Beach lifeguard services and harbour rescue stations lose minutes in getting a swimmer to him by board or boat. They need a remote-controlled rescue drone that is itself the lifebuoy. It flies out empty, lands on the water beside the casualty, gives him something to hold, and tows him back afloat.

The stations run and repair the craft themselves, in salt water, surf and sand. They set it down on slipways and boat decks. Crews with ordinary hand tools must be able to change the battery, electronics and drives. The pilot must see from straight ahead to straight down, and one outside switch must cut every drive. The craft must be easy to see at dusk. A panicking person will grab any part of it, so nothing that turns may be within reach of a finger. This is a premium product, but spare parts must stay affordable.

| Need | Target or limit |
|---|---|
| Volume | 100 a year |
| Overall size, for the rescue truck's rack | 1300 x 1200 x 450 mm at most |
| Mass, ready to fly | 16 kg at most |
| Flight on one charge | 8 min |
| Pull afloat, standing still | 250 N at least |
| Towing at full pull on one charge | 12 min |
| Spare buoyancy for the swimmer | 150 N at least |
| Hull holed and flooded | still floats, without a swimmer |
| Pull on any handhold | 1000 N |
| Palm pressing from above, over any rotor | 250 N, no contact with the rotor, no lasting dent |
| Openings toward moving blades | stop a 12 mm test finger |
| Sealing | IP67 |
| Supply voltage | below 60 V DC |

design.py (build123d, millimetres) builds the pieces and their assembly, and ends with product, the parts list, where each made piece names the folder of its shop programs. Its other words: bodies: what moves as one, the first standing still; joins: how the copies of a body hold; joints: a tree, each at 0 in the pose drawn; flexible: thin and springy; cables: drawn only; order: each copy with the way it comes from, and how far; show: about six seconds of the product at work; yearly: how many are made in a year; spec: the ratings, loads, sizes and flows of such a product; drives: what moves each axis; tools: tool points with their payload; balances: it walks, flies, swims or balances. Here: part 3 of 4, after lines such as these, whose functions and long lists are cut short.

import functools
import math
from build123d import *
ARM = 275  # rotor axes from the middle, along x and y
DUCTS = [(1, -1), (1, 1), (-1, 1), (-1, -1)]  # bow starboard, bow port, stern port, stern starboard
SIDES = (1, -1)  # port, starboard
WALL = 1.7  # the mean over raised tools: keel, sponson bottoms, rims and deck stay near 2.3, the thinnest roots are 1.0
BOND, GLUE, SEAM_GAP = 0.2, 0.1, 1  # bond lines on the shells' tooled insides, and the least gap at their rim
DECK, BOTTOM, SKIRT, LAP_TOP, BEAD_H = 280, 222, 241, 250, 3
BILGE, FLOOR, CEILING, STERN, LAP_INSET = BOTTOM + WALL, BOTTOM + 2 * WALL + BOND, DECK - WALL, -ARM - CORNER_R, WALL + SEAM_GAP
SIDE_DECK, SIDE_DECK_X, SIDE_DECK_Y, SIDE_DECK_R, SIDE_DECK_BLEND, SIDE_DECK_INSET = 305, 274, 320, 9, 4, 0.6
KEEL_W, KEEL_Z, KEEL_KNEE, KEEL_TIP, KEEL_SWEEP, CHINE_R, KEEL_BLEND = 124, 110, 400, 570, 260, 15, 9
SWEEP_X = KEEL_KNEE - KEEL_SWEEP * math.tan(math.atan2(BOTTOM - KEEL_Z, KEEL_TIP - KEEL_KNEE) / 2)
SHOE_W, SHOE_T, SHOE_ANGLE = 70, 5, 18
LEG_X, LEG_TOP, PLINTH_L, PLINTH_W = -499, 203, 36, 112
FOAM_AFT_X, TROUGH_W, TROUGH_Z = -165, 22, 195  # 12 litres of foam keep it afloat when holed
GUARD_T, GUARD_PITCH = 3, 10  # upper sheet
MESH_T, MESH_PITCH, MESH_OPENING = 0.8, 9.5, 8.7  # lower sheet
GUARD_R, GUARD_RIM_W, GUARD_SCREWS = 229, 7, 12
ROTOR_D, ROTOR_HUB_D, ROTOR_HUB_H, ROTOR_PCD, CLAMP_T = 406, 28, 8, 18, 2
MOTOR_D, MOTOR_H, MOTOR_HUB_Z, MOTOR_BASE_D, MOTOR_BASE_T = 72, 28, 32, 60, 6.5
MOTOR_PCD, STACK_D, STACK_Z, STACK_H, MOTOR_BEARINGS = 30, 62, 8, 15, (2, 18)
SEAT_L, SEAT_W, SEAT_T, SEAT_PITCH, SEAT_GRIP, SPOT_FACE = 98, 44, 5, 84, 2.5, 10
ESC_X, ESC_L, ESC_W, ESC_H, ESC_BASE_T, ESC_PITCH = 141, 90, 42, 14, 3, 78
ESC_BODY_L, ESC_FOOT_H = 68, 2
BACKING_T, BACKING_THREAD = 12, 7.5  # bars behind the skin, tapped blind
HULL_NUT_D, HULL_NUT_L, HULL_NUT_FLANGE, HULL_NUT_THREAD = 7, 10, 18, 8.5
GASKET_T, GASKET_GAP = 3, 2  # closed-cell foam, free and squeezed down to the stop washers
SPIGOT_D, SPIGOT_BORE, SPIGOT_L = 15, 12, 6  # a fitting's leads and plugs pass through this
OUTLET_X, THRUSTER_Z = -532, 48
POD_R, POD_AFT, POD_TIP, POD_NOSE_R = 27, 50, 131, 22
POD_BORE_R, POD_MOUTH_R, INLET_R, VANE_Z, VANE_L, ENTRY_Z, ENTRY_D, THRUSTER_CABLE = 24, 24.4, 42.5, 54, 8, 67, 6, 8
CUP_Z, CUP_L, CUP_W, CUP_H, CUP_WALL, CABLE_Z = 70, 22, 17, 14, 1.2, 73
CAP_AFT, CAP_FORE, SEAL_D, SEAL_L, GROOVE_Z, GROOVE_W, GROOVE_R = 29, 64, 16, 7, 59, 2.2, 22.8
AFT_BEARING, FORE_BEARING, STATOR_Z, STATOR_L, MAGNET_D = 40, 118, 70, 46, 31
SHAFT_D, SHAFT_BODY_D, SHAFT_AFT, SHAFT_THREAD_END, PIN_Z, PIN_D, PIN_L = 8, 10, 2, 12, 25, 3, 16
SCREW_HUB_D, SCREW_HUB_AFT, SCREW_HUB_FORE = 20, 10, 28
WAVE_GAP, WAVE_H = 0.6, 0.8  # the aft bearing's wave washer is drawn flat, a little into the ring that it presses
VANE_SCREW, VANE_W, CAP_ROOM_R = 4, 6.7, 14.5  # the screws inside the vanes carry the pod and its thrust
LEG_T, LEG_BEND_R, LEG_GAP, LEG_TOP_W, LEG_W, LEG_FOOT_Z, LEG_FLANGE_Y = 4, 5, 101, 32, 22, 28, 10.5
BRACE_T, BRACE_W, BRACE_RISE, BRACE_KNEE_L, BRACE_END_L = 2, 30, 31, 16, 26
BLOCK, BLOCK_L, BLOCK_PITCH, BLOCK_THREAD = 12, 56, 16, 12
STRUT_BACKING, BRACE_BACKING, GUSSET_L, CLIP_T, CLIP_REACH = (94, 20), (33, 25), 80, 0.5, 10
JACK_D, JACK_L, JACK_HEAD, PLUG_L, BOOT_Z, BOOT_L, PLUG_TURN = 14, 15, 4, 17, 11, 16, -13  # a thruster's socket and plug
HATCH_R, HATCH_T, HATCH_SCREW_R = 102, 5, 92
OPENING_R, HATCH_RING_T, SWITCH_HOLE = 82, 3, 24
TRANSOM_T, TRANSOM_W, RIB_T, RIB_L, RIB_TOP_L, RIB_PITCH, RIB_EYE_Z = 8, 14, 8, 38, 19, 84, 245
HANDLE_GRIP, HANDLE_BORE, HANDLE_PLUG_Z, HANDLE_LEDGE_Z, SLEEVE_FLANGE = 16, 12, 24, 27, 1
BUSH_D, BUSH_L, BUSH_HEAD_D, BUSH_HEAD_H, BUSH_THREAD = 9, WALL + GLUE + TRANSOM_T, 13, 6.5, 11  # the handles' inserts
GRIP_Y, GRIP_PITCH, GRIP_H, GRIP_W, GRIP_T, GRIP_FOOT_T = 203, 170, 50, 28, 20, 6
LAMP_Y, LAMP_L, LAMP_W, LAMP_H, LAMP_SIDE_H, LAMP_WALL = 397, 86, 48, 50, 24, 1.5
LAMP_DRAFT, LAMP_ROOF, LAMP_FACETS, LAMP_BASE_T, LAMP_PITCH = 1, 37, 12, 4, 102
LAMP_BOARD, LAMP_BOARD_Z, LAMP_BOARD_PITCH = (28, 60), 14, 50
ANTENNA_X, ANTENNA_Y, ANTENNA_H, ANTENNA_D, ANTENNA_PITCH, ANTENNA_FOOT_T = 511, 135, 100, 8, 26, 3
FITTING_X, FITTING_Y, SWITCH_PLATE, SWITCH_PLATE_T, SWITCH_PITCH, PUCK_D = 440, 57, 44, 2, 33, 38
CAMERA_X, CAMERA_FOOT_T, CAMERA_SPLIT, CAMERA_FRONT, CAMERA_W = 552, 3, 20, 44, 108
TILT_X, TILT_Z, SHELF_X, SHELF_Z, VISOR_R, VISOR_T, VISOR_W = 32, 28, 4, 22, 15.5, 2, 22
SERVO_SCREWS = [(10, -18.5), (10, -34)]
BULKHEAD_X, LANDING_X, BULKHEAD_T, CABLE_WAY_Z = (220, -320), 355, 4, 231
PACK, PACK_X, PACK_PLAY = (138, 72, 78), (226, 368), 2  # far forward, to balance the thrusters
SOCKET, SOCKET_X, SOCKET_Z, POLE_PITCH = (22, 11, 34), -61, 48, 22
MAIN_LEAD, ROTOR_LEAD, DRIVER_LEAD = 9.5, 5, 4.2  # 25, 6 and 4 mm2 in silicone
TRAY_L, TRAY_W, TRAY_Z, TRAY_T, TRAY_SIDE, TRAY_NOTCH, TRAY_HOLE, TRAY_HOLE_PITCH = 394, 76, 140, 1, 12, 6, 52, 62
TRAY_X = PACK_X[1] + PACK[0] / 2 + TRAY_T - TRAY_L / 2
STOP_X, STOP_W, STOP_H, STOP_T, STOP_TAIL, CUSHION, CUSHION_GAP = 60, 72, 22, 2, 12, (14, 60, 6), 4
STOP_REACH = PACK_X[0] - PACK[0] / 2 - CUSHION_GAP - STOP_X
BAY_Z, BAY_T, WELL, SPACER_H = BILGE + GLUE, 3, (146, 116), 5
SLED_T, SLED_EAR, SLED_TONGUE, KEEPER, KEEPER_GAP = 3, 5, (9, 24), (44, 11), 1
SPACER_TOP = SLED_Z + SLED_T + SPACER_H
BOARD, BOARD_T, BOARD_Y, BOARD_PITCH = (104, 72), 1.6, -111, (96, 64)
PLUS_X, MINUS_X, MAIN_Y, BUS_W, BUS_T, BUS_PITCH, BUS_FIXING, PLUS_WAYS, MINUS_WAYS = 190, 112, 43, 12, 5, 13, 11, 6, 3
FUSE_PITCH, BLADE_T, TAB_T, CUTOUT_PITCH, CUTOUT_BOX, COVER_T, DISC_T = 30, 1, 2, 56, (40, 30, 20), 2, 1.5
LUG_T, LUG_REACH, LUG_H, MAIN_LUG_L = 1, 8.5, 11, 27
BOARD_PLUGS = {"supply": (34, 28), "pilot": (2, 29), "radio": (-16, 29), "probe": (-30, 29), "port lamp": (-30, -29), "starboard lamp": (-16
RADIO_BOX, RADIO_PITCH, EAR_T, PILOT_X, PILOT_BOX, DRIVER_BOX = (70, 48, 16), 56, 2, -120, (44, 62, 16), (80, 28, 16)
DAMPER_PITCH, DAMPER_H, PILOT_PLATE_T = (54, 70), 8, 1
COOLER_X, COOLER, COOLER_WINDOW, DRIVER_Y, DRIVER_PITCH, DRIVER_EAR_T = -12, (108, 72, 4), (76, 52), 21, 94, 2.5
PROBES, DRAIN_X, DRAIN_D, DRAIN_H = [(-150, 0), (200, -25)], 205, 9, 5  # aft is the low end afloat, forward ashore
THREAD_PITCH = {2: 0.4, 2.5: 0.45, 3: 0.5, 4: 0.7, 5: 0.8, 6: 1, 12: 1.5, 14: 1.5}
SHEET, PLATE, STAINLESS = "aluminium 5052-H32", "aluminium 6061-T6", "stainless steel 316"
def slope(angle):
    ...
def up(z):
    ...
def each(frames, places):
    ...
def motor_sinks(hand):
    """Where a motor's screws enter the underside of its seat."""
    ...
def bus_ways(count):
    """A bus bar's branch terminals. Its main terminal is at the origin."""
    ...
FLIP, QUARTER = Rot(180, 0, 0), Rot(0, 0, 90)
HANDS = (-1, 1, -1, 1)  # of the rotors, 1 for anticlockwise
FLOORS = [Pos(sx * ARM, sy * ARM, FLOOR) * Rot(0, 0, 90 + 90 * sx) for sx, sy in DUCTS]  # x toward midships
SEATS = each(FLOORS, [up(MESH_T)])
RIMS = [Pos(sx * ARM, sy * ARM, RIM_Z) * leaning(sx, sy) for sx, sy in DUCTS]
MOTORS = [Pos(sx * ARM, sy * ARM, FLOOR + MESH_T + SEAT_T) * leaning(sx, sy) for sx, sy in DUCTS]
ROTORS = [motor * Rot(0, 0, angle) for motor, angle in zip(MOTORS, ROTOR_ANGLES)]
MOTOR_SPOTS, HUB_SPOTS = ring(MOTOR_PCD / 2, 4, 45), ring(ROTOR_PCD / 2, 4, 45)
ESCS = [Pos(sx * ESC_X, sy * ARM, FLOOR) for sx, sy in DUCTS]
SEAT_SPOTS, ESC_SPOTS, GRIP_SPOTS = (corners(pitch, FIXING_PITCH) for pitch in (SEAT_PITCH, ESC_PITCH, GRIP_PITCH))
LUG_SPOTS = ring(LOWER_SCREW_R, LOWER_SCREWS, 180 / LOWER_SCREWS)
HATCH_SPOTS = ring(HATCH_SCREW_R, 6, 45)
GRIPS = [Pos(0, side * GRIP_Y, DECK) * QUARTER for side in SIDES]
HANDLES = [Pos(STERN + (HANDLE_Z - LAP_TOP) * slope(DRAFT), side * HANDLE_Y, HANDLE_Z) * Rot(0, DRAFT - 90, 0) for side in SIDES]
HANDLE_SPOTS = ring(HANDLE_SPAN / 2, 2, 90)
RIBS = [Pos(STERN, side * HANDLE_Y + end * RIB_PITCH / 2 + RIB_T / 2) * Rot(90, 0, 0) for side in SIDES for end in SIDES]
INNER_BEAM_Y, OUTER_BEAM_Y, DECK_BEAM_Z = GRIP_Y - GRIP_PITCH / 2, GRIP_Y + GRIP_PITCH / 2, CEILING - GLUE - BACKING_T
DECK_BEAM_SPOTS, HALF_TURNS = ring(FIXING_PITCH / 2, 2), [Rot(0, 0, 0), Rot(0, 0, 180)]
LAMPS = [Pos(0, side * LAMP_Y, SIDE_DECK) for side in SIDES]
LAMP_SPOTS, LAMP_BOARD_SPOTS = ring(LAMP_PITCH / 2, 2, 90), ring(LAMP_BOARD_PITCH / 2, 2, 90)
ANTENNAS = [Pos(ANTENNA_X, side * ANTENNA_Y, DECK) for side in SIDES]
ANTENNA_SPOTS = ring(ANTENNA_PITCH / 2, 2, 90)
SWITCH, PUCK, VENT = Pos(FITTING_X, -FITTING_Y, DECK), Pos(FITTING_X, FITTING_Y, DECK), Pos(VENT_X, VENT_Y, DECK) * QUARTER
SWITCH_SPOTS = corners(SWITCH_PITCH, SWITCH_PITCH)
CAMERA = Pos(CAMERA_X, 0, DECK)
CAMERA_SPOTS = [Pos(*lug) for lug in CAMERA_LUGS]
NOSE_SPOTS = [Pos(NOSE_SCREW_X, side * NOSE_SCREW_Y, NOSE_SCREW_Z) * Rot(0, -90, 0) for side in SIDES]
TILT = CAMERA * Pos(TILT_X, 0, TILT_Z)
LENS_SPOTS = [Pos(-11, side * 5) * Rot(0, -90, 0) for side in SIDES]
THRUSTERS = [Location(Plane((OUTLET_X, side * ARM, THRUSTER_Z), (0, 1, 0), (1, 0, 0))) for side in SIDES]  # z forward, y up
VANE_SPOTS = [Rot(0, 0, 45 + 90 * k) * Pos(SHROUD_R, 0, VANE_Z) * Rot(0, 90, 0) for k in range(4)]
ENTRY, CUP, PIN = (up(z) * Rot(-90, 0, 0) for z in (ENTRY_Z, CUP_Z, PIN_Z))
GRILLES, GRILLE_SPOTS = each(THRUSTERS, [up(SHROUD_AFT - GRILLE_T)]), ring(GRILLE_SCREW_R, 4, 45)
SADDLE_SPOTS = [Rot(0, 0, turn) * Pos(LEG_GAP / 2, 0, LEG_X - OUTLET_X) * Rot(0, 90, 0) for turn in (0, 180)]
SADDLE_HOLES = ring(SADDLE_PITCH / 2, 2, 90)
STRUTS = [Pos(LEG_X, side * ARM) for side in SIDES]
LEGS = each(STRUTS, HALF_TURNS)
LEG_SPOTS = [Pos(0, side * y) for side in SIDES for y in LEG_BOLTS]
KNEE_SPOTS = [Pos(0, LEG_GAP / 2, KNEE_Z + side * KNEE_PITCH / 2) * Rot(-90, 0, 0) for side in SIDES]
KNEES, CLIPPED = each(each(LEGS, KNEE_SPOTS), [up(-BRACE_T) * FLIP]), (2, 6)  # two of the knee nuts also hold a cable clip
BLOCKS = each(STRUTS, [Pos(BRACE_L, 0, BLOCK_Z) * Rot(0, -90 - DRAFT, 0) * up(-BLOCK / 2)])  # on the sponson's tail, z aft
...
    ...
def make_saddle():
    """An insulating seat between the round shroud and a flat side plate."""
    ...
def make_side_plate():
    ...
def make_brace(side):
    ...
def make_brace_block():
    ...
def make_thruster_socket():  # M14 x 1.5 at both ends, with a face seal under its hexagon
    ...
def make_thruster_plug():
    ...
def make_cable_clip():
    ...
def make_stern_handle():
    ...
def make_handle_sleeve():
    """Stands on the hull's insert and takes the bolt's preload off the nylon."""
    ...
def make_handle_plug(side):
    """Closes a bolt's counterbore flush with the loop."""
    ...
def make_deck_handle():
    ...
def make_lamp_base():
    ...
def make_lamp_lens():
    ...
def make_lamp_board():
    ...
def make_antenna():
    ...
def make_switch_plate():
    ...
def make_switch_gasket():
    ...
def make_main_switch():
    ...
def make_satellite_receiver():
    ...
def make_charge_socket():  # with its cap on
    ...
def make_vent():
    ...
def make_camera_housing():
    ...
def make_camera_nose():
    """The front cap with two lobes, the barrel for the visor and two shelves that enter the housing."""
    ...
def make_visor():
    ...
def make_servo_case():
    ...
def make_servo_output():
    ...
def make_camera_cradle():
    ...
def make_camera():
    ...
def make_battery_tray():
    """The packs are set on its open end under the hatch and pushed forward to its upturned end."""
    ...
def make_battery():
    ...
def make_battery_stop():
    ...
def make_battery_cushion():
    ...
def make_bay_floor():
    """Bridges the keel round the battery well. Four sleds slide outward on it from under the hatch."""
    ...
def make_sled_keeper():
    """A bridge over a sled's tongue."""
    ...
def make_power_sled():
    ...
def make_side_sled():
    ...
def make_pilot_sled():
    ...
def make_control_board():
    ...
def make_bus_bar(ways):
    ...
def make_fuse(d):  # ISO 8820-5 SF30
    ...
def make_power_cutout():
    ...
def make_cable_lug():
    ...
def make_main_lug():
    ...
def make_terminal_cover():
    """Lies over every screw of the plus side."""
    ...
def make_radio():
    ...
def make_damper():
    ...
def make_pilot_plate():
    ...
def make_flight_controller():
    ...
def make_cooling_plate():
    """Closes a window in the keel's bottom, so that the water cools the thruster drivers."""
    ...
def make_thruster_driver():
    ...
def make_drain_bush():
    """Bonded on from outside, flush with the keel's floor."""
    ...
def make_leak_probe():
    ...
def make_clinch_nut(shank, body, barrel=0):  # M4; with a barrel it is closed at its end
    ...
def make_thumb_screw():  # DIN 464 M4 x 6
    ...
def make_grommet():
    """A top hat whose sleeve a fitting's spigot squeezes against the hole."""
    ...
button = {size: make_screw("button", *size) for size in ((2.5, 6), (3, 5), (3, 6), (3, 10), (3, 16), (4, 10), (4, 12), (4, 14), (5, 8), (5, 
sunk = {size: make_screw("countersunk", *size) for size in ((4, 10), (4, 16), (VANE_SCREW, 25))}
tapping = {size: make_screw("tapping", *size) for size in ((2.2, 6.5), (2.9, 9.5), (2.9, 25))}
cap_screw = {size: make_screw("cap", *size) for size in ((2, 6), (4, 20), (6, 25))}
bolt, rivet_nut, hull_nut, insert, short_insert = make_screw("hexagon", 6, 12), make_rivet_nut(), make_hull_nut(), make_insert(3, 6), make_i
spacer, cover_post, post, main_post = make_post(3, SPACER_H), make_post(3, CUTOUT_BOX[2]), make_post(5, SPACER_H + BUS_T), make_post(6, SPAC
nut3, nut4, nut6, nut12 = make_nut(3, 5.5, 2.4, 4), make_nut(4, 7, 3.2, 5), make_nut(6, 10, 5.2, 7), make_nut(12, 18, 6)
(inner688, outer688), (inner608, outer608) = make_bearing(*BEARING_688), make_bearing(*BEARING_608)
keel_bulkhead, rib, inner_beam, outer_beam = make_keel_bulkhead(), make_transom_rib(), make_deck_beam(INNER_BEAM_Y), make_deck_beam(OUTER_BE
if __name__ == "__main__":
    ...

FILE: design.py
    gusset, sponson_foam, anchor, handle_insert, sleeve = make_tail_gusset(), make_sponson_foam(), make_guard_anchor(), make_handle_insert(), make_handle_sleeve()
    blind_nut, grommet, stop_washer, clip = make_clinch_nut(1.4, 2.7, 7), make_grommet(), tube(4, 2.15, GASKET_GAP), make_cable_clip()
    brace_backing, strut_backing, transom_backing = make_brace_backing(), make_strut_backing(), make_transom_backing()
    upper_guard, lower_guard, guard_hoop = make_upper_guard(), make_lower_guard(), make_guard_hoop()
    left_seat, right_seat, stator, bell, clamp = make_motor_seat(1), make_motor_seat(-1), make_motor_stator(), make_motor_bell(), make_rotor_clamp()
    left_rotor, right_rotor, controller = make_rotor(1), make_rotor(-1), make_rotor_controller()
    pod, pod_cap, shaft, winding, magnet = make_pod(), make_pod_cap(), make_thruster_shaft(), make_thruster_stator(), make_thruster_magnet()
    cup, potting, jack, plug, wave_washer = make_potting_cup(), make_potting(), make_thruster_socket(), make_thruster_plug(), tube(10.8, 8.6, WAVE_H)
    seal, o_ring, shroud, vanes, grille, saddle = make_shaft_seal(), make_o_ring(), make_shroud(), make_vane_ring(), make_grille(), make_saddle()
    pin, side_plate, port_brace, starboard_brace = pegs(PIN_D, 0, PIN_L)[0], make_side_plate(), make_brace(1), make_brace(-1)
    brace_block, stern_handle, port_plug, starboard_plug, deck_handle = make_brace_block(), make_stern_handle(), make_handle_plug(1), make_handle_plug(-1), make_deck_handle()
    lamp_base, lens, lamp_board, antenna = make_lamp_base(), make_lamp_lens(), make_lamp_board(), make_antenna()
    battery, cushion, pack_collar, keeper, side_sled = make_battery(), make_battery_cushion(), make_pack_collar(), make_sled_keeper(), make_side_sled()
    lug, main_lug, fuse, disc_spring = make_cable_lug(), make_main_lug(), make_fuse(5), tube(7, 3.2, DISC_T)
    damper, driver, probe = make_damper(), make_thruster_driver(), make_leak_probe()
    behind = -WALL - GLUE

    assembly = Compound(children=[
        up(0) * make_lower_shell(),  # Lower shell-1
        up(0) * make_upper_shell(),  # Upper shell-1
        up(0) * make_seam_bead(),  # Seam bead-1
        Pos(SWEEP_X, 0, KEEL_Z - SHOE_T) * make_keel_shoe(),  # Keel shoe-1
        *[place * keel_bulkhead for place in BULKHEADS],  # Keel bulkhead
        LANDING * make_landing_bulkhead(),  # Landing bulkhead-1
        *[place * gusset for place in GUSSETS],  # Tail gusset
        *[Pos(0, side * ARM) * sponson_foam for side in SIDES],  # Sponson foam
        up(0) * make_bow_foam(),  # Bow foam-1
        up(0) * make_stern_foam(),  # Stern foam-1
        *[turn * Pos(0, INNER_BEAM_Y, DECK_BEAM_Z) * inner_beam for turn in HALF_TURNS],  # Inner deck beam
        *[turn * Pos(0, OUTER_BEAM_Y, DECK_BEAM_Z) * outer_beam for turn in HALF_TURNS],  # Outer deck beam
        *[place * hull_nut for place in HULL_NUTS],  # Hull nut
        *[place * up(behind) * anchor for place in ANCHORS],  # Guard anchor
        *[place * up(behind) * insert for place in GUARD_HOLES],  # Anchor insert
        *[place * up(behind - BACKING_T) * brace_backing for place in BLOCKS],  # Brace backing
        *[place * up(LEG_TOP - behind + BACKING_T) * FLIP * strut_backing for place in STRUTS],  # Strut backing
        *[place * up(behind - TRANSOM_T) * transom_backing for place in HANDLES],  # Transom backing
        *[place * rib for place in RIBS],  # Transom rib
        *[place * rivet_nut for place in RIVET_NUTS],  # Rivet nut
        *[place * grommet for place in GROMMETS],  # Grommet
        up(DECK + behind - HATCH_RING_T) * make_hatch_ring(),  # Hatch ring-1
        *[place * up(DECK + behind - HATCH_RING_T) * FLIP * blind_nut for place in HATCH_SPOTS],  # Hatch nut
        *[place * stop_washer for place in each([up(DECK)], HATCH_SPOTS) + each([SWITCH], SWITCH_SPOTS)],  # Stop washer
        up(DECK + GASKET_GAP - GASKET_T) * make_hatch_gasket(),  # Hatch gasket-1
        up(DECK + GASKET_GAP) * make_hatch(),  # Hatch-1
        *[place * up(DECK + GASKET_GAP + HATCH_T) * sunk[4, 16] for place in HATCH_SPOTS],  # Hatch screw

        *[place * upper_guard for place in RIMS],  # Upper guard
        *[place * up(GUARD_T) * button[3, 10] for place in GUARD_HOLES],  # Upper guard screw
        *[place * lower_guard for place in FLOORS],  # Lower guard
        *[place * up(MESH_T) * guard_hoop for place in FLOORS],  # Guard hoop
        *[place * up(MESH_T) * button[3, 10] for place in each(FLOORS, LUG_SPOTS)],  # Lower guard bolt
        *[place * up(BOTTOM - FLOOR) * FLIP * nut3 for place in each(FLOORS, LUG_SPOTS)],  # Lower guard nut

        *[place * left_seat for place in SEATS[1::2]],  # Motor seat
        *[place * right_seat for place in SEATS[0::2]],  # Mirrored motor seat
        *[place * up(SEAT_GRIP) * button[4, 10] for place in each(SEATS, SEAT_SPOTS)],  # Seat screw
        *[seat * place * sunk[4, 10] for seat, hand in zip(SEATS, HANDS) for place in motor_sinks(hand)],  # Motor screw
        *[place * stator for place in MOTORS],  # Motor stator
        *[place * bell for place in ROTORS],  # Motor bell
        *[place * up(z) * outer688 for place in MOTORS for z in MOTOR_BEARINGS],  # Motor bearing outer
        *[place * up(z) * inner688 for place in MOTORS for z in MOTOR_BEARINGS],  # Motor bearing inner
        *[place * up(MOTOR_HUB_Z) * left_rotor for place in ROTORS[1::2]],  # Anticlockwise rotor
        *[place * up(MOTOR_HUB_Z) * right_rotor for place in ROTORS[0::2]],  # Clockwise rotor
        *[place * up(MOTOR_HUB_Z + ROTOR_HUB_H) * clamp for place in ROTORS],  # Rotor clamp
        *[place * up(MOTOR_HUB_Z + ROTOR_HUB_H + CLAMP_T) * button[3, 16] for place in each(ROTORS, HUB_SPOTS)],  # Rotor screw
        *[place * up(ESC_FOOT_H) * controller for place in ESCS],  # Rotor controller
        *[place * up(ESC_FOOT_H + ESC_BASE_T) * button[4, 12] for place in each(ESCS, ESC_SPOTS)],  # Controller screw

        *[place * pod for place in THRUSTERS],  # Pod
        *[place * CUP * cup for place in THRUSTERS],  # Potting cup
        *[place * CUP * potting for place in THRUSTERS],  # Potting
        *[place * pod_cap for place in THRUSTERS],  # Pod cap
        *[place * up(AFT_BEARING - WAVE_GAP) * wave_washer for place in THRUSTERS],  # Wave washer
        *[place * up(GROOVE_Z + GROOVE_W / 2) * o_ring for place in THRUSTERS],  # Pod seal
        *[place * up(CAP_AFT + 2) * seal for place in THRUSTERS],  # Shaft seal
        *[place * up(STATOR_Z) * winding for place in THRUSTERS],  # Thruster stator
        *[place * up(STATOR_Z + 1) * magnet for place in THRUSTERS],  # Thruster rotor
        *[place * shaft for place in THRUSTERS],  # Thruster shaft
        *[place * up(z) * outer608 for place in THRUSTERS for z in (AFT_BEARING, FORE_BEARING)],  # Thruster bearing outer
        *[place * up(z) * inner608 for place in THRUSTERS for z in (AFT_BEARING, FORE_BEARING)],  # Thruster bearing inner
        *[place * PIN * up(-PIN_L / 2) * pin for place in THRUSTERS],  # Drive pin
        THRUSTERS[0] * make_propeller(-1),  # Port propeller-1
        THRUSTERS[1] * make_propeller(1),  # Starboard propeller-1
        *[place * up(SCREW_HUB_AFT) * FLIP * nut6 for place in THRUSTERS],  # Propeller nut
        *[place * vanes for place in THRUSTERS],  # Vane ring
        *[place * shroud for place in THRUSTERS],  # Shroud
        *[place * sunk[VANE_SCREW, 25] for place in each(THRUSTERS, VANE_SPOTS)],  # Vane screw
        *[place * grille for place in GRILLES],  # Grille
        *[place * FLIP * button[2.5, 6] for place in each(GRILLES, GRILLE_SPOTS)],  # Grille screw
        *[place * saddle for place in each(THRUSTERS, SADDLE_SPOTS)],  # Saddle
        *[place * up(LEG_T) * button[4, 14] for place in each(each(THRUSTERS, SADDLE_SPOTS), SADDLE_HOLES)],  # Saddle screw
        *[place * side_plate for place in LEGS],  # Side plate
        *[place * up(LEG_TOP - LEG_T) * FLIP * button[5, 12] for place in each(STRUTS, LEG_SPOTS)],  # Strut bolt
        *[place * port_brace for place in STRUTS],  # Port brace
        *[place * starboard_brace for place in STRUTS],  # Starboard brace
        *[place * up(LEG_T) * button[4, 12] for place in each(LEGS, KNEE_SPOTS)],  # Knee screw
        *[KNEES[k] * clip for k in CLIPPED],  # Cable clip
        *[place * up(CLIP_T if k in CLIPPED else 0) * nut4 for k, place in enumerate(KNEES)],  # Knee nut
        *[place * brace_block for place in BLOCKS],  # Brace block
        *[place * up(BLOCK) * cap_screw[4, 20] for place in each(BLOCKS, BLOCK_SPOTS)],  # Block screw
        *[place * up(BRACE_T) * button[5, 12] for place in each(BLOCKS, BLOCK_ENDS)],  # Brace screw
        *[place * jack for place in JACKS],  # Thruster socket
        *[place * plug for place in PLUGS],  # Thruster plug

        *[place * stern_handle for place in HANDLES],  # Stern handle
        *[place * handle_insert for place in each(HANDLES, HANDLE_SPOTS)],  # Handle insert
        *[place * sleeve for place in each(HANDLES, HANDLE_SPOTS)],  # Handle sleeve
        *[place * up(HANDLE_GRIP) * cap_screw[6, 25] for place in each(HANDLES, HANDLE_SPOTS)],  # Handle bolt
        *[place * HANDLE_SPOTS[0] * port_plug for place in HANDLES],  # Port handle plug
        *[place * HANDLE_SPOTS[1] * starboard_plug for place in HANDLES],  # Starboard handle plug
        *[place * deck_handle for place in GRIPS],  # Deck handle
        *[place * up(GRIP_FOOT_T) * button[4, 14] for place in each(GRIPS, GRIP_SPOTS)],  # Deck handle screw
        *[place * lamp_base for place in LAMPS],  # Lamp base
        LAMPS[0] * up(LAMP_BASE_T) * lens,  # Red lens-1
        LAMPS[1] * up(LAMP_BASE_T) * lens,  # Blue lens-1
        *[place * up(LAMP_BOARD_Z) * lamp_board for place in LAMPS],  # Lamp board
        *[place * up(LAMP_BOARD_Z + BOARD_T) * tapping[2.9, 9.5] for place in each(LAMPS, LAMP_BOARD_SPOTS)],  # Lamp board screw
        *[place * up(LAMP_BASE_T) * button[3, 10] for place in each(LAMPS, LAMP_SPOTS)],  # Lamp screw
        *[place * antenna for place in ANTENNAS],  # Antenna
        *[place * up(ANTENNA_FOOT_T) * button[3, 10] for place in each(ANTENNAS, ANTENNA_SPOTS)],  # Antenna screw
        SWITCH * make_switch_gasket(),  # Switch gasket-1
        SWITCH * up(GASKET_GAP) * make_switch_plate(),  # Switch plate-1
        SWITCH * up(GASKET_GAP + SWITCH_PLATE_T) * make_main_switch(),  # Main switch-1
        *[SWITCH * place * up(GASKET_GAP + SWITCH_PLATE_T) * button[3, 10] for place in SWITCH_SPOTS],  # Switch plate screw
        PUCK * make_satellite_receiver(),  # Satellite receiver-1
        VENT * make_vent(),  # Vent-1
        CHARGE * up(GLUE) * make_charge_socket(),  # Charge socket-1
        *[place * FLIP * nut12 for place in [SWITCH * up(GASKET_GAP), *each([PUCK, VENT, CHARGE], [up(-WALL)])]],  # Panel nut

        CAMERA * make_camera_housing(),  # Camera housing-1
        *[CAMERA * place * up(CAMERA_FOOT_T) * button[3, 10] for place in CAMERA_SPOTS],  # Housing screw
        CAMERA * make_camera_nose(),  # Camera nose-1
        *[CAMERA * place * tapping[2.9, 25] for place in NOSE_SPOTS],  # Nose screw
        TILT * make_visor(),  # Visor-1
        CAMERA * make_servo_case(),  # Servo case-1
        *[CAMERA * Pos(x, y, SHELF_Z + 1.5) * tapping[2.2, 6.5] for x, y in SERVO_SCREWS],  # Servo screw
        TILT * make_servo_output(),  # Servo output-1
        TILT * make_camera_cradle(),  # Camera cradle-1
        TILT * make_camera(),  # Camera-1
        *[TILT * place * cap_screw[2, 6] for place in [Pos(0, -10.7, 0) * Rot(-90, 0, 0), *LENS_SPOTS]],  # Cradle screw

        Pos(TRAY_X, 0, TRAY_Z) * make_battery_tray(),  # Battery tray-1
        STOP * up(-TRAY_T) * FLIP * make_clinch_nut(0.9, 2),  # Tray nut-1
        *[Pos(x, 0, TRAY_Z + TRAY_T) * battery for x in PACK_X],  # Battery
        *[place * up(BULKHEAD_T) * pack_collar for place in (BULKHEADS[0], LANDING)],  # Pack collar
        STOP * make_battery_stop(),  # Battery stop-1
        *[STOP * Pos(STOP_REACH + x - PACK_X[0], 0, STOP_H / 2 + STOP_T) * Rot(0, 90, 0) * cushion for x in PACK_X],  # Battery cushion
        STOP * up(STOP_T) * make_thumb_screw(),  # Thumb screw-1
        up(BAY_Z) * make_bay_floor(),  # Bay floor-1
        *[place * Location(Plane.YZ) * keeper for place in KEEPERS],  # Sled keeper
        *[place * short_insert for place in SLED_SPOTS],  # Floor insert
        SLEDS[0] * make_power_sled(),  # Power sled-1
        *[place * side_sled for place in SLEDS[1::2]],  # Side sled
        SLEDS[2] * make_pilot_sled(),  # Pilot sled-1
        *[place * up(SLED_T) * button[3, 6] for place in SLED_SPOTS],  # Sled screw
        *[place * spacer for place in SPACERS],  # Spacer
        Pos(0, BOARD_Y, SPACER_TOP) * make_control_board(),  # Control board-1
        *[place * up(BOARD_T) * button[3, 6] for place in BOARD_SPOTS],  # Board screw
        PLUS_BUS * make_bus_bar(PLUS_WAYS),  # Bus bar-1
        MINUS_BUS * make_bus_bar(MINUS_WAYS),  # Return bar-1
        *[place * up(BUS_T) * button[3, 10] for place in BUS_SPOTS],  # Bus bar screw
        *[place * post for place in POSTS],  # Terminal post
        *[place * main_post for place in MAIN_POSTS],  # Main post
        *[place * fuse for place in FUSES[:2] + FUSES[4:]],  # Rotor fuse
        *[place * fuse for place in FUSES[2:4]],  # Thruster fuse
        *[place * lug for place in LUGS],  # Cable lug
        *[place * button[5, 8] for place in each(FUSES, [up(BLADE_T)]) + each(POSTS, [up(BLADE_T + LUG_T)]) + each(RETURNS, [up(2 * LUG_T)])],  # Terminal screw
        MAIN_POSTS[0] * up(TAB_T) * make_fuse(6),  # Main fuse-1
        CUTOUT * make_power_cutout(),  # Power cutout-1
        *[place * main_lug for place in MAIN_LUGS],  # Main lug
        *[place * disc_spring for place in MAIN_JOINTS],  # Terminal washer
        *[place * up(DISC_T) * bolt for place in MAIN_JOINTS],  # Terminal bolt
        *[place * up(COVER_Z) * cover_post for place in COVER_SPOTS],  # Cover post
        up(COVER_Z) * make_terminal_cover(),  # Terminal cover-1
        *[place * up(COVER_Z + COVER_T) * button[3, 6] for place in COVER_SPOTS],  # Cover screw
        RADIO * make_radio(),  # Radio-1
        *[RADIO * place * up(EAR_T) * button[3, 6] for place in RADIO_SPOTS],  # Module screw
        *[place * damper for place in DAMPERS],  # Damper
        Pos(PILOT_X, 0, SPACER_TOP + DAMPER_H) * make_pilot_plate(),  # Pilot plate-1
        *[place * up(DAMPER_H + PILOT_PLATE_T) * button[3, 5] for place in DAMPERS],  # Damper screw
        Pos(PILOT_X, 0, SPACER_TOP + DAMPER_H + PILOT_PLATE_T) * make_flight_controller(),  # Flight controller-1
        Pos(COOLER_X, 0, COOLER_Z) * make_cooling_plate(),  # Cooling plate-1
        DRAIN * make_drain_bush(),  # Drain bush-1
        DRAIN * up(DRAIN_H) * tube(6, 3.2, 1.6),  # Drain washer-1
        DRAIN * up(DRAIN_H + 1.6) * button[6, 8],  # Drain screw-1
        *[place * driver for place in DRIVERS],  # Thruster driver
        *[place * up(DRIVER_EAR_T) * button[3, 6] for place in each(DRIVERS, DRIVER_SPOTS)],  # Driver screw
        *[Pos(x, y, COOLER_Z) * probe for x, y in PROBES],  # Leak probe
    ])


# ---------------------------------------------------------------- wiring

def cable(d, colour, *points, start="hull"):
    """A lead along straight runs, with bends of a little over three diameters' radius."""
    points = [Vector(*p) for p in points]
    ways = [(b - a).normalized() for a, b in zip(points, points[1:])]
    stations = [(points[0], ways[0])]
    for point, a, b in zip(points[1:], ways, ways[1:]):
        lead = 3.2 * d * slope(a.get_angle(b) / 2)
        stations += [(point - a * lead, a), (point + b * lead, b)]
    stations.append((points[-1], ways[-1]))
    return {"d": d, "finish": colour + " rubber", "through": [["hull" if k else start, list(p), list(way)] for k, (p, way) in enumerate(stations)]}


def rising(point, z):
    return [point, (point[0], point[1], z)]


def falling(point, z):
    return rising(point, z)[::-1]


LOFT, LANE = 260, KEEL_W / 2 - 11  # leads pass under the deck beams at this height, and keep this far to the side of the packs' way


def from_pilot(y):
    x, z = PILOT_X + PILOT_BOX[0] / 2 + 1.5, SPACER_TOP + DAMPER_H + PILOT_PLATE_T + PILOT_BOX[2] / 2
    return [(x, y, z), (x + 18 - abs(y) / 4, y, z)]

def from_board(name, aside=0):
    x, y = BOARD_PLUGS[name]
    return rising((x + aside, BOARD_Y + y, SPACER_TOP + BOARD_T), 253)


def from_radio(end, y):
    return [(end * (RADIO_BOX[1] / 2 + reach), y - BOARD_Y, SPACER_TOP + 10) for reach in (0, 14)]


def from_cutout(x):
    return [(PLUS_X - CUTOUT_PITCH / 2 + x, MAIN_Y + CUTOUT_BOX[1] / 2 + reach, SPACER_TOP + 5) for reach in (0, 15.5)]


def from_lug(pole, side, way):
    """Pole 0 is plus. Ways 0 to 2 feed a side's bow rotor, stern rotor and thruster."""
    x, y, z = (LUGS[PLUS_WAYS * pole + (way if side > 0 else PLUS_WAYS - 1 - way)] * Pos(LUG_REACH, 0, LUG_H)).position
    return rising((x, y, z), 269)


def to_bow(side, y, z):
    """Past the well and the power sled, and through the bulkheads' cable ways."""
    return [(60, side * 72, z), (135, side * 72, z + 2), (160, side * 66, z + 11), (205, y, z + 11), (390, y, z)]


def pack_leads():
    (aft, fore), y, z = (x + SOCKET_X for x in PACK_X), (PACK[1] + SOCKET[1]) / 2, TRAY_Z + TRAY_T + SOCKET_Z
    pole, past, lane = POLE_PITCH / 2, (SOCKET[2] + MAIN_LEAD) / 2 + 1, LANE + 1.5
    plus, minus = (tuple((lug * Pos(-MAIN_LUG_L, 0, MAIN_LEAD / 2 - 0.5)).position) for lug in MAIN_LUGS)
    passing = lambda way: [(fore, y, z + way * pole), (fore - 25, y, z + way * pole), (fore - 65, y, z + way * past)]
    leads = [
        cable(MAIN_LEAD, "red", *passing(1), (aft + 20, y, z + past), (aft - 20, lane, z + past), (90, lane, z - 8), (25, lane, z - 8), (25, lane, plus[2]), plus),
        cable(MAIN_LEAD, "black", *passing(-1), (30, y, z - past), (30, -20, z + pole), (90, -20, z + pole), (aft - 35, y, z + pole), (aft, y, z + pole)),
        cable(MAIN_LEAD, "black", (aft, y, z - pole), (aft - 35, y, z - pole), (80, -MAIN_Y, z - pole), *rising((25, -MAIN_Y, z - pole), minus[2]), minus),
    ]
    for k, x in enumerate((aft, fore)):
        lane_y = lane - 3 * k
        rise = lambda dz, to_x, top: [(x, y, z + dz), (aft - 15 + 66 * k, y, z + dz), (aft - 35 + 66 * k, lane_y, z + dz), (110, lane_y, z + dz - 12),
                                      (60, lane_y, z + dz - 40), (to_x, lane_y, z + dz - 40), (to_x, lane_y, top)]
        socket = (CHARGE * Pos(4 * k - 2, 0, -10)).position
        leads += [cable(4, "orange", *rise(2.5, 6 + 4 * k, LOFT), (6 + 4 * k, 440, LOFT), (socket.X, socket.Y - 20, socket.Z), tuple(socket)),
                  cable(2.5, "grey", *rise(-2.5, -66 - 3 * k, 252), *from_pilot(27.5)[::-1])]
    return leads


def drive_leads():
    leads, poles = [], ((0, "red"), (1, "black"))
    for (sx, sy), motor in zip(DUCTS, MOTORS):
        way, y, z = int(sx < 0), sy * ARM, TROUGH_Z + 6
        run = lambda x, dx, dy: [(sx * x, sy * 170, LOFT), (sx * x, y + dy, 238), (sx * (x + 50), y + dy, z), *falling((sx * (ESC_X + dx), y + dy, FLOOR - SPIGOT_L), z)]
        for pole, colour in poles:
            x = 128 - 36 * pole - 8 * way
            leads.append(cable(ROTOR_LEAD, colour, *from_lug(pole, sy, way), (x, sy * 80, 269), (x - 25, sy * 104, LOFT), *run(26 - 6 * pole, 2, 6 * pole - 3)))
        leads.append(cable(2.5, "white", *from_pilot(sy * (15 - 2.5 * sx)), (-72 + 2 * sx, sy * 100, LOFT), *run(14, -4, 0)))
        for dy in (-5, 0, 5):
            foot, end = (motor * Pos(-sx * (MOTOR_BASE_D / 2 + 2), dy, 3)).position, sx * (ESC_X + ESC_BODY_L / 2)
            leads.append(cable(DRIVER_LEAD, "black", (end, y + dy, FLOOR + 8), (end + sx * 14, y + dy, FLOOR + 8), (foot.X - sx * 28, foot.Y, foot.Z + 1), tuple(foot)))
    for side, plug in zip(SIDES, PLUGS):
        y, z, strut = side * DRIVER_Y, COOLER_Z + COOLER[2] + 10, side * ARM
        drop = lambda x, top: [(x, side * LANE, top), (x, side * LANE, z), (x, y + side * DRIVER_BOX[1] / 2, z)]
        leads += [cable(DRIVER_LEAD, colour, *from_lug(pole, side, 2), (85, side * (LANE + 6 * pole), LOFT), *drop(COOLER_X - 8 * pole, LOFT)) for pole, colour in poles]
        leads.append(cable(2.5, "white", *from_pilot(side * 2.5), (-76, side * (LANE + 6), 246), *drop(COOLER_X - 18, 246)))
        clip_x, clip_y, cup_x = LEG_X + CLIP_REACH, strut - LEG_GAP / 2 + BRACE_T + CLIP_T + THRUSTER_CABLE / 2, OUTLET_X + CABLE_Z
        boot = tuple((plug * Pos(0, BOOT_L, BOOT_Z)).position)
        leads += [cable(THRUSTER_CABLE, "black", (COOLER_X - DRIVER_BOX[0] / 2, y, z), (-80, y, z), (-140, y, 216), (-200, y, 216), (-260, y, RIB_EYE_Z), (LEG_X - 4, y, RIB_EYE_Z),
                        (LEG_X - 4, strut - side * 50, RIB_EYE_Z), *falling((LEG_X, strut, LEG_TOP + JACK_L), RIB_EYE_Z)),
                  cable(THRUSTER_CABLE, "black", boot, *rising((clip_x, clip_y, boot[2]), 113), *falling((cup_x, strut, THRUSTER_Z + POD_R + 3), 113))]
    return leads


def signal_leads():
    across = lambda x, z: [(-70, -66, z - 8), (x, -52, z), (x, 52, z), (-70, 66, z - 8)]  # abaft the hatch
    back = lambda y, z: [(110, y, z), (-40, y, z)]
    leads = [
        cable(4, "grey", *from_cutout(-14), *back(68, 238), *across(-102, 270)[::-1], (0, -68, 253), *from_board("supply")[::-1]),
        cable(2.5, "grey", *from_cutout(-8), *back(73, 238), (-76, 60, 246), *from_pilot(22.5)[::-1]),
        cable(2.5, "black", (PLUS_X - CUTOUT_PITCH + 12, MAIN_Y - CUTOUT_BOX[1] / 2, 245), (PLUS_X - CUTOUT_PITCH + 2, 14, 245), (133, 14, 262), *falling(from_lug(1, -1, 2)[0], 262)),
        cable(3, "grey", *from_cutout(0), (176, 70, 262), (205, -26, 262), (380, -26, 250), *falling((FITTING_X, -FITTING_Y, DECK + GASKET_GAP + SWITCH_PLATE_T - 16), 250)),
        cable(3, "grey", *from_pilot(-27.5), (-78, -76, 253), *from_board("pilot")[::-1]),
        cable(2.5, "white", *from_pilot(-22.5), (-76, 86, 245), *from_radio(-1, -24)[::-1]),
        cable(3, "grey", *from_board("radio"), *across(-108, 270), *from_radio(-1, -14)[::-1]),
        cable(3, "grey", *from_pilot(7.5), (-74, 72, 250), *to_bow(1, 22, 250), *falling((FITTING_X, FITTING_Y, DECK - 10), 250)),
    ]
    leads += [cable(2, "grey", *from_board("probe", 4 * k - 2), (2 * k - 38, -LANE, 253), (2 * k - 38, -LANE, 136), (x - math.copysign(30, x), -LANE, 130), *falling((x, y, COOLER_Z + 5), 130))
              for k, (x, y) in enumerate(PROBES)]
    for side, name in zip(SIDES, ("port lamp", "starboard lamp")):
        way = [*from_board(name), *(across(-114, 270) if side > 0 else []), (0, side * 175, 256), *falling((0, side * LAMP_Y, SIDE_DECK + LAMP_BOARD_Z), 256)]
        leads += [cable(1.6, colour, *[(x + aside, y, z) for x, y, z in way]) for aside, colour in ((-1, "red"), (1, "black"))]
        leads.append(cable(3, "brown", *from_radio(1, 4 * side - 16), *to_bow(1, 10 * side, 248.5 + 4.5 * side), *falling((ANTENNA_X, side * ANTENNA_Y, DECK - 9), 254)))
    z = DECK + TILT_Z + 2
    way = [(-74, -72, 250), *to_bow(-1, -3, 250), (CAMERA_X, -3, 254), (CAMERA_X, -3, z), (CAMERA_X, -26, z)]
    leads += [cable(1.2, colour, *from_pilot(aside - 7.5), *[(p[0] + aside, p[1] + aside, p[2]) for p in way], (CAMERA_X + 15, aside - 26, z))
              for aside, colour in ((-1.3, "black"), (0, "red"), (1.3, "white"))]
    x, _, z = TILT.position
    way = [(x, 8, z), (x, 26, z), (CAMERA_X, 26, z), (CAMERA_X, 3, z), (CAMERA_X, 3, 258), *to_bow(1, 3, 247)[::-1], *from_radio(1, -28)[::-1]]
    return leads + [cable(1.5, "yellow", *way, start="camera")]


# ---------------------------------------------------------------- product

def copies(name, last, first=1):
    return [f"{name}-{k}" for k in range(first, last + 1)]


def lot(name, size, k):
    """The copies that belong to the k-th of several like units."""
    return copies(name, size * k, size * (k - 1) + 1)


def made(name, material, finish, *threads, folder=None):
    return {name: {"folder": folder or name.lower().replace(" ", "_"), "material": material, "finish": finish, **({"threads": list(threads)} if threads else {})}}


def unit(name, bought, finish, material, grams, *threads):
    return {name: {"bought": bought, "finish": finish, "material": material, "grams": grams, **({"threads": list(threads)} if threads else {})}}


def threads(d, z0, z1, places=(Location(),), male=False):
    return [{"male": male, "d": d, "pitch": THREAD_PITCH[d], "from": list((p * up(z0)).position), "to": list((p * up(z1)).position)} for p in places]


def backing_threads(d, places):
    return threads(d, BACKING_T, BACKING_T - BACKING_THREAD, places)


def bus_threads(ways):
    return threads(6, 0, BUS_T) + threads(5, 0, BUS_T, bus_ways(ways))


def poured(names):
    return {"put": names, "in_place": "poured"}


def put(names, way=None, travel=30):
    """An assembly step; way is a direction, or a place whose z axis gives it."""
    way = list(way.z_axis.direction) if isinstance(way, Location) else way
    return {"put": [names] if isinstance(names, str) else names, **({"from": list(way), "travel": travel} if way else {})}


ABOVE, BELOW, AHEAD, ASTERN, PORT, STARBOARD = (0, 0, 1), (0, 0, -1), (1, 0, 0), (-1, 0, 0), (0, 1, 0), (0, -1, 0)
ROTOR_NAMES = ["bow starboard rotor", "bow port rotor", "stern port rotor", "stern starboard rotor"]
BLADES = ["Clockwise rotor-1", "Anticlockwise rotor-1", "Clockwise rotor-2", "Anticlockwise rotor-2"]  # so that each rotor's lean and drag yaw the hull the same way
SEAT_NAMES = ["Mirrored motor seat-1", "Motor seat-1", "Mirrored motor seat-2", "Motor seat-2"]
THRUSTER_NAMES, PROPELLERS = ["port thruster", "starboard thruster"], ["Port propeller-1", "Starboard propeller-1"]
LENSES, DECK_BEAMS = ["Red lens-1", "Blue lens-1"], copies("Inner deck beam", 2) + copies("Outer deck beam", 2)
POSTED = {"Power sled-1": [*copies("Spacer", 4), *copies("Terminal post", 6), *copies("Main post", 2), *copies("Cover post", 2)],
          "Side sled-1": copies("Spacer", 6, 5), "Pilot sled-1": copies("Spacer", 10, 7), "Side sled-2": copies("Spacer", 14, 11)}
FOAMS = [*copies("Sponson foam", 2), "Bow foam-1", "Stern foam-1"]
ORANGE, FOAM = "#e0562e plastic", "two-part polyurethane pouring resin that rises to a rigid closed-cell core of 32 kg/m3"
ROTOR_MOTOR = "waterproof brushless outrunner motor 6215, 300 rpm/V, for 12 cells, 51 V 3000 W"
THRUSTER_MOTOR = "frameless brushless motor 48 x 46, 180 rpm/V, for 12 cells, 51 V 1400 W"
SERVO = "geared micro servo 5 V, 0.25 N m, with position sensor"
STANDARD = {
    "ISO7380 M2.5x6": ["Grille screw"], "ISO7380 M3x5": ["Damper screw"], "ISO7380 M3x6": ["Driver screw", "Board screw", "Module screw", "Sled screw", "Cover screw"], "ISO7380 M3x16": ["Rotor screw"],
    "ISO7380 M3x10": ["Upper guard screw", "Lower guard bolt", "Lamp screw", "Antenna screw", "Switch plate screw", "Housing screw", "Bus bar screw"],
    "ISO7380 M4x10": ["Seat screw"], "ISO7380 M4x12": ["Controller screw", "Knee screw"], "ISO7380 M4x14": ["Saddle screw", "Deck handle screw"],
    "ISO7380 M5x8": ["Terminal screw"], "ISO7380 M5x12": ["Strut bolt", "Brace screw"], "ISO7380 M6x8": ["Drain screw"],
    "ISO4017 M6x12": ["Terminal bolt"], "ISO4762 M2x6": ["Cradle screw"], "ISO4762 M4x20": ["Block screw"], "ISO4762 M6x25": ["Handle bolt"],
    "ISO10642 M4x25": ["Vane screw"], "ISO10642 M4x10": ["Motor screw"], "ISO10642 M4x16": ["Hatch screw"], "ISO2338 3x16": ["Drive pin"],
    "TAPPING 2.2x6.5": ["Servo screw"], "TAPPING 2.9x25": ["Nose screw"], "TAPPING 2.9x9.5": ["Lamp board screw"],
    "ISO10511 M3": ["Lower guard nut"], "ISO10511 M4": ["Knee nut"], "ISO7040 M6": ["Propeller nut"], "ISO4035 M12x1.5": ["Panel nut"], "CLINCH M4": ["Tray nut"],
}


def sled_steps():
    """Each sled is built and wired on the bench, lowered through the hatch and pushed outward."""
    loads = [
        [put(["Bus bar-1", "Return bar-1"], ABOVE), put(copies("Bus bar screw", 4), ABOVE),
         put(["Power cutout-1", *copies("Main lug", 2), *copies("Rotor fuse", 4), *copies("Thruster fuse", 2), *copies("Cable lug", 9, 7)], ABOVE),
         put(["Main fuse-1", *copies("Cable lug", 6), *copies("Cable lug", 12, 10)], ABOVE), put([*copies("Terminal washer", 4), *copies("Terminal screw", 15)], ABOVE),
         put(copies("Terminal bolt", 4), ABOVE), put("Terminal cover-1", ABOVE), put(copies("Cover screw", 2), ABOVE)],
        [put("Radio-1", ABOVE), put(copies("Module screw", 2), ABOVE)],
        [put(copies("Damper", 4), ABOVE), put("Pilot plate-1", ABOVE), put(copies("Damper screw", 4), ABOVE), put("Flight controller-1", ABOVE)],
        [put("Control board-1", ABOVE), put(copies("Board screw", 4), ABOVE)]]
    steps = []
    for (name, posts), load, place, (start, end, _) in zip(POSTED.items(), loads, SLEDS, SLED_SIZES):
        inward = place.x_axis.direction * -(start + end + SLED_TONGUE[0]) / 2
        steps += [{"group": f"loaded {name}", "steps": [put(name), put(posts, ABOVE), *load]}, {"put": [f"@loaded {name}"], "path": [list(inward), [0, 0, 100]]}]
    return steps + [put(copies("Sled screw", 4), ABOVE)]


def motor_steps(k):
    axis, bearings = MOTORS[k - 1], lot("Motor bearing outer", 2, k) + lot("Motor bearing inner", 2, k)
    return [{"group": f"lower guard {k}", "steps": [put(f"Lower guard-{k}"), put(f"Guard hoop-{k}", ABOVE)]}, put(f"@lower guard {k}", ABOVE, 100),
            {"group": f"motor {k}", "steps": [put([f"Motor stator-{k}", f"Motor bell-{k}", *bearings]), put(SEAT_NAMES[k - 1], axis * FLIP), put(lot("Motor screw", 4, k), axis * FLIP)]},
            put(f"@motor {k}", ABOVE, 100), put(lot("Seat screw", 4, k), ABOVE)]


def rotor_steps(k):
    axis = MOTORS[k - 1]
    return [put(BLADES[k - 1], axis, 60), put(f"Rotor clamp-{k}", axis), put(lot("Rotor screw", 4, k), axis),
            put(f"Upper guard-{k}", axis), put(lot("Upper guard screw", GUARD_SCREWS, k), axis)]


def thruster_steps(k):
    aft, fore = ([f"Thruster bearing outer-{n}", f"Thruster bearing inner-{n}"] for n in (2 * k - 1, 2 * k))
    sides = list(zip((2 * k - 1, 2 * k), (PORT, STARBOARD), (STARBOARD, PORT), ("Port", "Starboard")))
    return [
        {"group": f"pod {k}", "steps": [put(f"Pod-{k}"), put(f"Thruster stator-{k}", ASTERN, 80), put(f"Potting cup-{k}", ABOVE), poured([f"Potting-{k}"])]},
        {"group": f"shaft {k}", "steps": [put(f"Thruster shaft-{k}"), put(f"Thruster rotor-{k}", AHEAD, 70), put(fore, AHEAD), put(aft, ASTERN, 60)]},  # pressed on by their inner rings
        {"group": f"thruster {k}", "steps": [
            put(f"Pod cap-{k}"), put(f"Shaft seal-{k}", AHEAD, 40), put(f"Wave washer-{k}", AHEAD), put(f"Pod seal-{k}", AHEAD), put(f"@shaft {k}", AHEAD, 70), put(f"@pod {k}", AHEAD, 90),
            put(f"Vane ring-{k}", ASTERN, 70), put(f"Drive pin-{k}", ABOVE), put(PROPELLERS[k - 1], ASTERN), put(f"Propeller nut-{k}", ASTERN), put(f"Shroud-{k}", ASTERN, 70),
            *[put(name, THRUSTERS[k - 1] * spot) for name, spot in zip(lot("Vane screw", 4, k), VANE_SPOTS)],  # tightened crosswise to 1 N m
            put(f"Grille-{k}", ASTERN), put(lot("Grille screw", 4, k), ASTERN), *[put(f"Saddle-{n}", out) for n, out, _, _ in sides]]},
        put(lot("Side plate", 2, k), BELOW), put(lot("Strut bolt", 4, k), BELOW),
        put(f"Brace block-{k}", BLOCKS[k - 1]), put(lot("Block screw", 2, k), BLOCKS[k - 1]),
        *[step for n, out, _, hand in sides for step in (put(f"{hand} brace-{k}", BELOW, 60), put([*lot("Knee screw", 2, n), f"Brace screw-{n}"], out))],
        put(f"Cable clip-{k}", PORT), *[put(lot("Knee nut", 2, n), inward) for n, _, inward, _ in sides],
        put(f"@thruster {k}", ASTERN, 140), *[put(lot("Saddle screw", 2, n), out) for n, out, _, _ in sides], put(f"Thruster plug-{k}", BELOW)]


def thruster_joins(k):
    return [[f"Thruster stator-{k}", f"Pod-{k}", "glue"], [f"Thruster rotor-{k}", f"Thruster shaft-{k}", "glue"], [f"Drive pin-{k}", f"Thruster shaft-{k}", "press"],
            [f"Shaft seal-{k}", f"Pod cap-{k}", "press"], [f"Potting cup-{k}", f"Pod-{k}", "glue"], [f"Potting-{k}", f"Pod-{k}", "glue"], [f"Potting-{k}", f"Potting cup-{k}", "glue"],
            *[[name, f"Thruster shaft-{k}", "press"] for name in lot("Thruster bearing inner", 2, k)], *[[name, f"Shroud-{k}", "glue"] for name in lot("Saddle", 2, k)]]


product = {
    "name": "Flying rescue float",
    "yearly": 100,
    "pieces": {
        **made("Lower shell", "ASA", ORANGE), **made("Upper shell", "ASA", ORANGE),
        **made("Keel bulkhead", "ASA", "white plastic"), **made("Landing bulkhead", "ASA", "white plastic"), **made("Tail gusset", "ASA", "white plastic"), **made("Transom rib", "ASA", "white plastic"),
        **made("Keel shoe", "rubber EPDM", "black rubber"), **made("Guard anchor", "ASA", "white plastic"), **made("Brace backing", PLATE, "aluminium", *backing_threads(4, BLOCK_SPOTS)),
        **made("Inner deck beam", PLATE, "aluminium", *backing_threads(4, DECK_BEAM_SPOTS)), **made("Outer deck beam", PLATE, "aluminium", *backing_threads(4, DECK_BEAM_SPOTS)),
        **made("Strut backing", PLATE, "aluminium", *backing_threads(5, LEG_SPOTS), *threads(JACK_D, 0, BACKING_T)), **made("Transom backing", PLATE, "aluminium"),
        **made("Hatch ring", PLATE, "aluminium"), **made("Hatch gasket", "foam", "white rubber"), **made("Hatch", "ASA", "#dcdde2 plastic"),
        **made("Upper guard", PLATE, "#e4e2de paint"), **made("Lower guard", PLATE, "#e4e2de paint"), **made("Guard hoop", SHEET, "#e4e2de paint"),
        **made("Motor seat", PLATE, "black anodised aluminium"), **made("Mirrored motor seat", PLATE, "black anodised aluminium"), **made("Rotor clamp", SHEET, "black anodised aluminium"),
        **made("Pod", PLATE, "#3a3032 anodised aluminium"), **made("Pod cap", PLATE, "#3a3032 anodised aluminium"), **made("Thruster shaft", STAINLESS, "stainless steel"),
        **made("Shroud", PLATE, "polished aluminium"), **made("Vane ring", "PA12", "black plastic"), **made("Grille", PLATE, "aluminium"), **made("Saddle", "PA12", "black plastic"),
        **made("Potting cup", "PA12", "black plastic"), **made("Handle insert", STAINLESS, "stainless steel", *threads(6, 0, -BUSH_THREAD)),
        **made("Side plate", SHEET, "aluminium"), **made("Port brace", SHEET, "aluminium"), **made("Starboard brace", SHEET, "aluminium"), **made("Brace block", PLATE, "aluminium"),
        **made("Stern handle", "PA12", ORANGE), **made("Port handle plug", "PA12", ORANGE), **made("Starboard handle plug", "PA12", ORANGE), **made("Deck handle", "PA12", ORANGE),
        **made("Lamp base", "PA12", "#dcdde2 plastic"), **made("Lamp board", "FR4", "white plastic"),
        **made("Red lens", "PC", "#e80808 plastic", folder="lamp_lens"), **made("Blue lens", "PC", "#2424c0 plastic", folder="lamp_lens"),
        **made("Switch plate", PLATE, "aluminium"), **made("Switch gasket", "foam", "white rubber"),
        **made("Camera housing", "PA12", "black plastic"), **made("Camera nose", "PA12", "black plastic"), **made("Camera cradle", "PA12", "black plastic"),
        **made("Visor", "acrylic", "clear"), **made("Battery stop", SHEET, "aluminium"), **made("Battery cushion", "foam", "white rubber"), **made("Pack collar", "foam", "white rubber"),
        **made("Battery tray", SHEET, "aluminium"), **made("Bay floor", "ASA", "white plastic"), **made("Control board", "FR4", "green plastic"),
        **made("Sled keeper", "ASA", "white plastic"), **made("Side sled", "ASA", "white plastic"), **made("Pilot sled", "ASA", "white plastic"),
        **made("Power sled", "phenolic laminate", "brown plastic"), **made("Terminal cover", "ABS V0", "black plastic"),
        **made("Bus bar", "copper", "tin", *bus_threads(PLUS_WAYS)), **made("Return bar", "copper", "tin", *bus_threads(MINUS_WAYS)),
        **made("Pilot plate", SHEET, "aluminium"), **made("Cooling plate", PLATE, "aluminium"),

        **unit("Motor stator", ROTOR_MOTOR, "dark grey paint", "aluminium", 215, *threads(4, 0, MOTOR_BASE_T, MOTOR_SPOTS)),
        **unit("Motor bell", ROTOR_MOTOR, "black paint", "aluminium", 125, *threads(3, MOTOR_HUB_Z, MOTOR_HUB_Z - 7, HUB_SPOTS)),
        **unit("Motor bearing outer", ROTOR_MOTOR, "stainless steel", "stainless steel", 3), **unit("Motor bearing inner", ROTOR_MOTOR, "stainless steel", "stainless steel", 1),
        **unit("Anticlockwise rotor", "carbon propeller 16 x 8, anticlockwise", "#26282c plastic", "carbon composite", 36),
        **unit("Clockwise rotor", "carbon propeller 16 x 8, clockwise", "#26282c plastic", "carbon composite", 36),
        **unit("Rotor controller", "potted sensorless speed controller 60 V 100 A, IP67, with sealed single-pole plugs 9 mm", "black paint", "aluminium", 90),
        **unit("Thruster stator", THRUSTER_MOTOR, "copper", "steel", 320), **unit("Thruster rotor", THRUSTER_MOTOR, "steel", "steel", 190),
        **unit("Port propeller", "three-blade marine propeller 79 x 65, left hand", "aluminium", "aluminium", 22),
        **unit("Starboard propeller", "three-blade marine propeller 79 x 65, right hand", "aluminium", "aluminium", 22),
        **unit("Shaft seal", "double-lip shaft seal 8 x 16 x 7", "black rubber", "rubber NBR", 2),
        **unit("Thruster driver", "potted reversible field-oriented speed controller 60 V 60 A, IP68, with sealed plugs", "blue paint", "aluminium", 70),
        **unit("Thruster socket", "keyed three-pole underwater bulkhead socket M14 x 1.5, 60 V 35 A, with lead", "black plastic", "aluminium", 14,
               *threads(JACK_D, 0, -JACK_L, male=True), *threads(JACK_D, JACK_HEAD, JACK_HEAD + PLUG_L / 2, male=True)),
        **unit("Thruster plug", "keyed three-pole right-angle underwater plug with locking sleeve, 60 V 35 A, moulded on its cable", "black plastic", "PA6", 10, *threads(JACK_D, 0, PLUG_L / 2 + 1)),
        **unit("Potting", "two-part polyurethane potting resin for underwater cables", "black rubber", "polyurethane resin", 3),
        "Wave washer": {"bought": "bearing preload wave washer 17.2 x 21.6, 0.3 thick, three waves, 1.1 high when free", "finish": "steel", "material": "spring steel", "grams": 0.3, "flexible": True},
        **{name: unit(name, FOAM, "#e8dcb0 plastic", "rigid expanded resin", grams)[name] for name, grams in (("Sponson foam", 120), ("Bow foam", 32), ("Stern foam", 125))},
        **unit("Seam bead", "two-part gap-filling methacrylate adhesive resin, tinted", ORANGE, "methacrylate resin", 70),
        **unit("Hull nut", "blind bond-on flange nut M4 with pilot, flange 18", "stainless steel", STAINLESS, 3.9, *threads(4, 0, -HULL_NUT_THREAD)),
        **unit("Handle sleeve", "flanged compression limiter M6, 9 x 16", "stainless steel", STAINLESS, 4.5),
        **unit("Drain bush", "bond-on flange nut M6 with pilot, flange 22", "stainless steel", STAINLESS, 10, *threads(6, -WALL, DRAIN_H)),
        **unit("Charge socket", "keyed four-pole charging socket M12 x 1.5, 63 V 16 A, IP68, with screw cap", "black plastic", "PA6", 12, *threads(12, 0, -10, male=True)),
        **unit("Rivet nut", "closed-end rivet nut M3", "aluminium", "aluminium", 0.4, *threads(3, 0, -9)),
        **unit("Antenna", "sealed flange-mount rod antenna 2.4 GHz, SMA, with foot gasket", "black plastic", "ABS", 12),
        **unit("Main switch", "sealed toggle switch 60 V 2 A, M12 bush, IP67", "stainless steel", "stainless steel", 18, *threads(12, 0, -10, male=True)),
        **unit("Satellite receiver", "stud-mount GNSS receiver with compass, 5 V, IP67", "grey plastic", "ABS", 22, *threads(12, 0, -10, male=True)),
        **unit("Vent", "membrane vent M12 x 1.5, IP67", "black plastic", "PA6", 2, *threads(12, 0, -10, male=True)),
        **unit("Servo case", SERVO, "blue plastic", "ABS", 11), **unit("Servo output", SERVO, "brass", "brass", 1, *threads(2, 12, 18, [Rot(90, 0, 0)])),
        **unit("Camera", "video camera module 16 mm, 5 V 1 W", "black plastic", "ABS", 6, *threads(2, -2, -7, LENS_SPOTS)),
        **unit("Battery", "lithium battery pack 6S3P 22.2 V 15 Ah, 300 A peak, for series use, with 60 V protection, balancer, thermistor, pull tape and keyed socket for load, charge and isolated data", "blue plastic", "lithium cells", 1550),
        **unit("Thumb screw", "knurled thumb screw DIN 464 M4 x 6 with locking patch", "stainless steel", STAINLESS, 8, *threads(4, 0, -6, male=True)),
        **unit("Hatch nut", "blind self-clinching nut M4", "stainless steel", STAINLESS, 1.7, *threads(4, -1.4, 7.7)),
        **unit("Stop washer", "spacer washer 4.3 x 8 x 2", "aluminium", "aluminium", 0.2), **unit("Cable clip", "P-clip for 8 mm cable", "stainless steel", STAINLESS, 1.5),
        **unit("Grommet", "top-hat rubber grommet 13.8 x 19 x 5", "black rubber", "rubber EPDM", 1.3),
        **unit("Cable lug", "upright tube lug M5 for 4 to 6 mm2, sleeved", "tin", "copper", 2.5), **unit("Main lug", "tube lug M6 for 25 mm2, sleeved", "tin", "copper", 9),
        **unit("Terminal washer", "conical washer DIN 6796 M6", "stainless steel", STAINLESS, 1.4),
        **unit("Rotor fuse", "bolt-down fuse SF30 70 A 58 V", "brown plastic", "copper", 4), **unit("Thruster fuse", "bolt-down fuse SF30 40 A 58 V", "green plastic", "copper", 4),
        **unit("Main fuse", "bolt-down fuse SF30 175 A 58 V", "black plastic", "copper", 5),
        **unit("Power cutout", "solid-state anti-spark power switch 60 V 300 A with current sensor and fused 3 A auxiliary output", "red paint", "aluminium", 60),
        **unit("Radio", "control and video radio module 2.4 GHz, 12 V 5 W", "dark grey paint", "aluminium", 70),
        **unit("Flight controller", "flight controller with inertial unit and barometer, 5 V 3 W", "grey plastic", "ABS", 45),
        **unit("Damper", "rubber bobbin mount 8 x 8, M3", "black rubber", "rubber NR", 1.5, *threads(3, 0, -4, male=True), *threads(3, DAMPER_H, DAMPER_H - 5)),
        **unit("Leak probe", "water leak probe 5 V", "white plastic", "ABS", 2),
        **unit("Spacer", "knurled press-in spacer M3 x 5 for plastics", "brass", "brass", 0.9, *threads(3, 0, -SPACER_H - SLED_T)),
        **unit("Cover post", "knurled press-in spacer M3 x 20 for plastics", "brass", "brass", 3.2, *threads(3, 0, -CUTOUT_BOX[2] - SLED_T)),
        **unit("Terminal post", "knurled press-in spacer M5 x 10 for plastics", "brass", "brass", 4.2, *threads(5, 0, -SPACER_H - BUS_T - SLED_T)),
        **unit("Main post", "knurled press-in spacer M6 x 10 for plastics", "brass", "brass", 8, *threads(6, 0, -SPACER_H - BUS_T - SLED_T)),
        "Pod seal": {"bought": "ORING 45x1.5", "material": "rubber NBR"}, "Drain washer": {"bought": "NYLON M6"}, "Anchor insert": {"bought": "INSERT M3x6"}, "Floor insert": {"bought": "INSERT M3x3"},
        **{f"Thruster bearing {race}": {"bought": "BEARING 608", "material": "bearing steel 100Cr6", "finish": "steel"} for race in ("outer", "inner")},  # greased, in the dry pod
        **{name: {"bought": size, "material": STAINLESS, "finish": "stainless steel"} for size, names in STANDARD.items() for name in names},
    },
    "bodies": {
        "hull": ["Lower shell-1"],
        **{name: [f"Motor bell-{k}", BLADES[k - 1], f"Rotor clamp-{k}", *lot("Rotor screw", 4, k), *lot("Motor bearing inner", 2, k)] for k, name in enumerate(ROTOR_NAMES, 1)},
        **{name: [f"Thruster shaft-{k}", f"Thruster rotor-{k}", f"Drive pin-{k}", PROPELLERS[k - 1], f"Propeller nut-{k}", *lot("Thruster bearing inner", 2, k)]
           for k, name in enumerate(THRUSTER_NAMES, 1)},
        "camera": ["Servo output-1", "Camera cradle-1", "Camera-1", *copies("Cradle screw", 3)],
    },
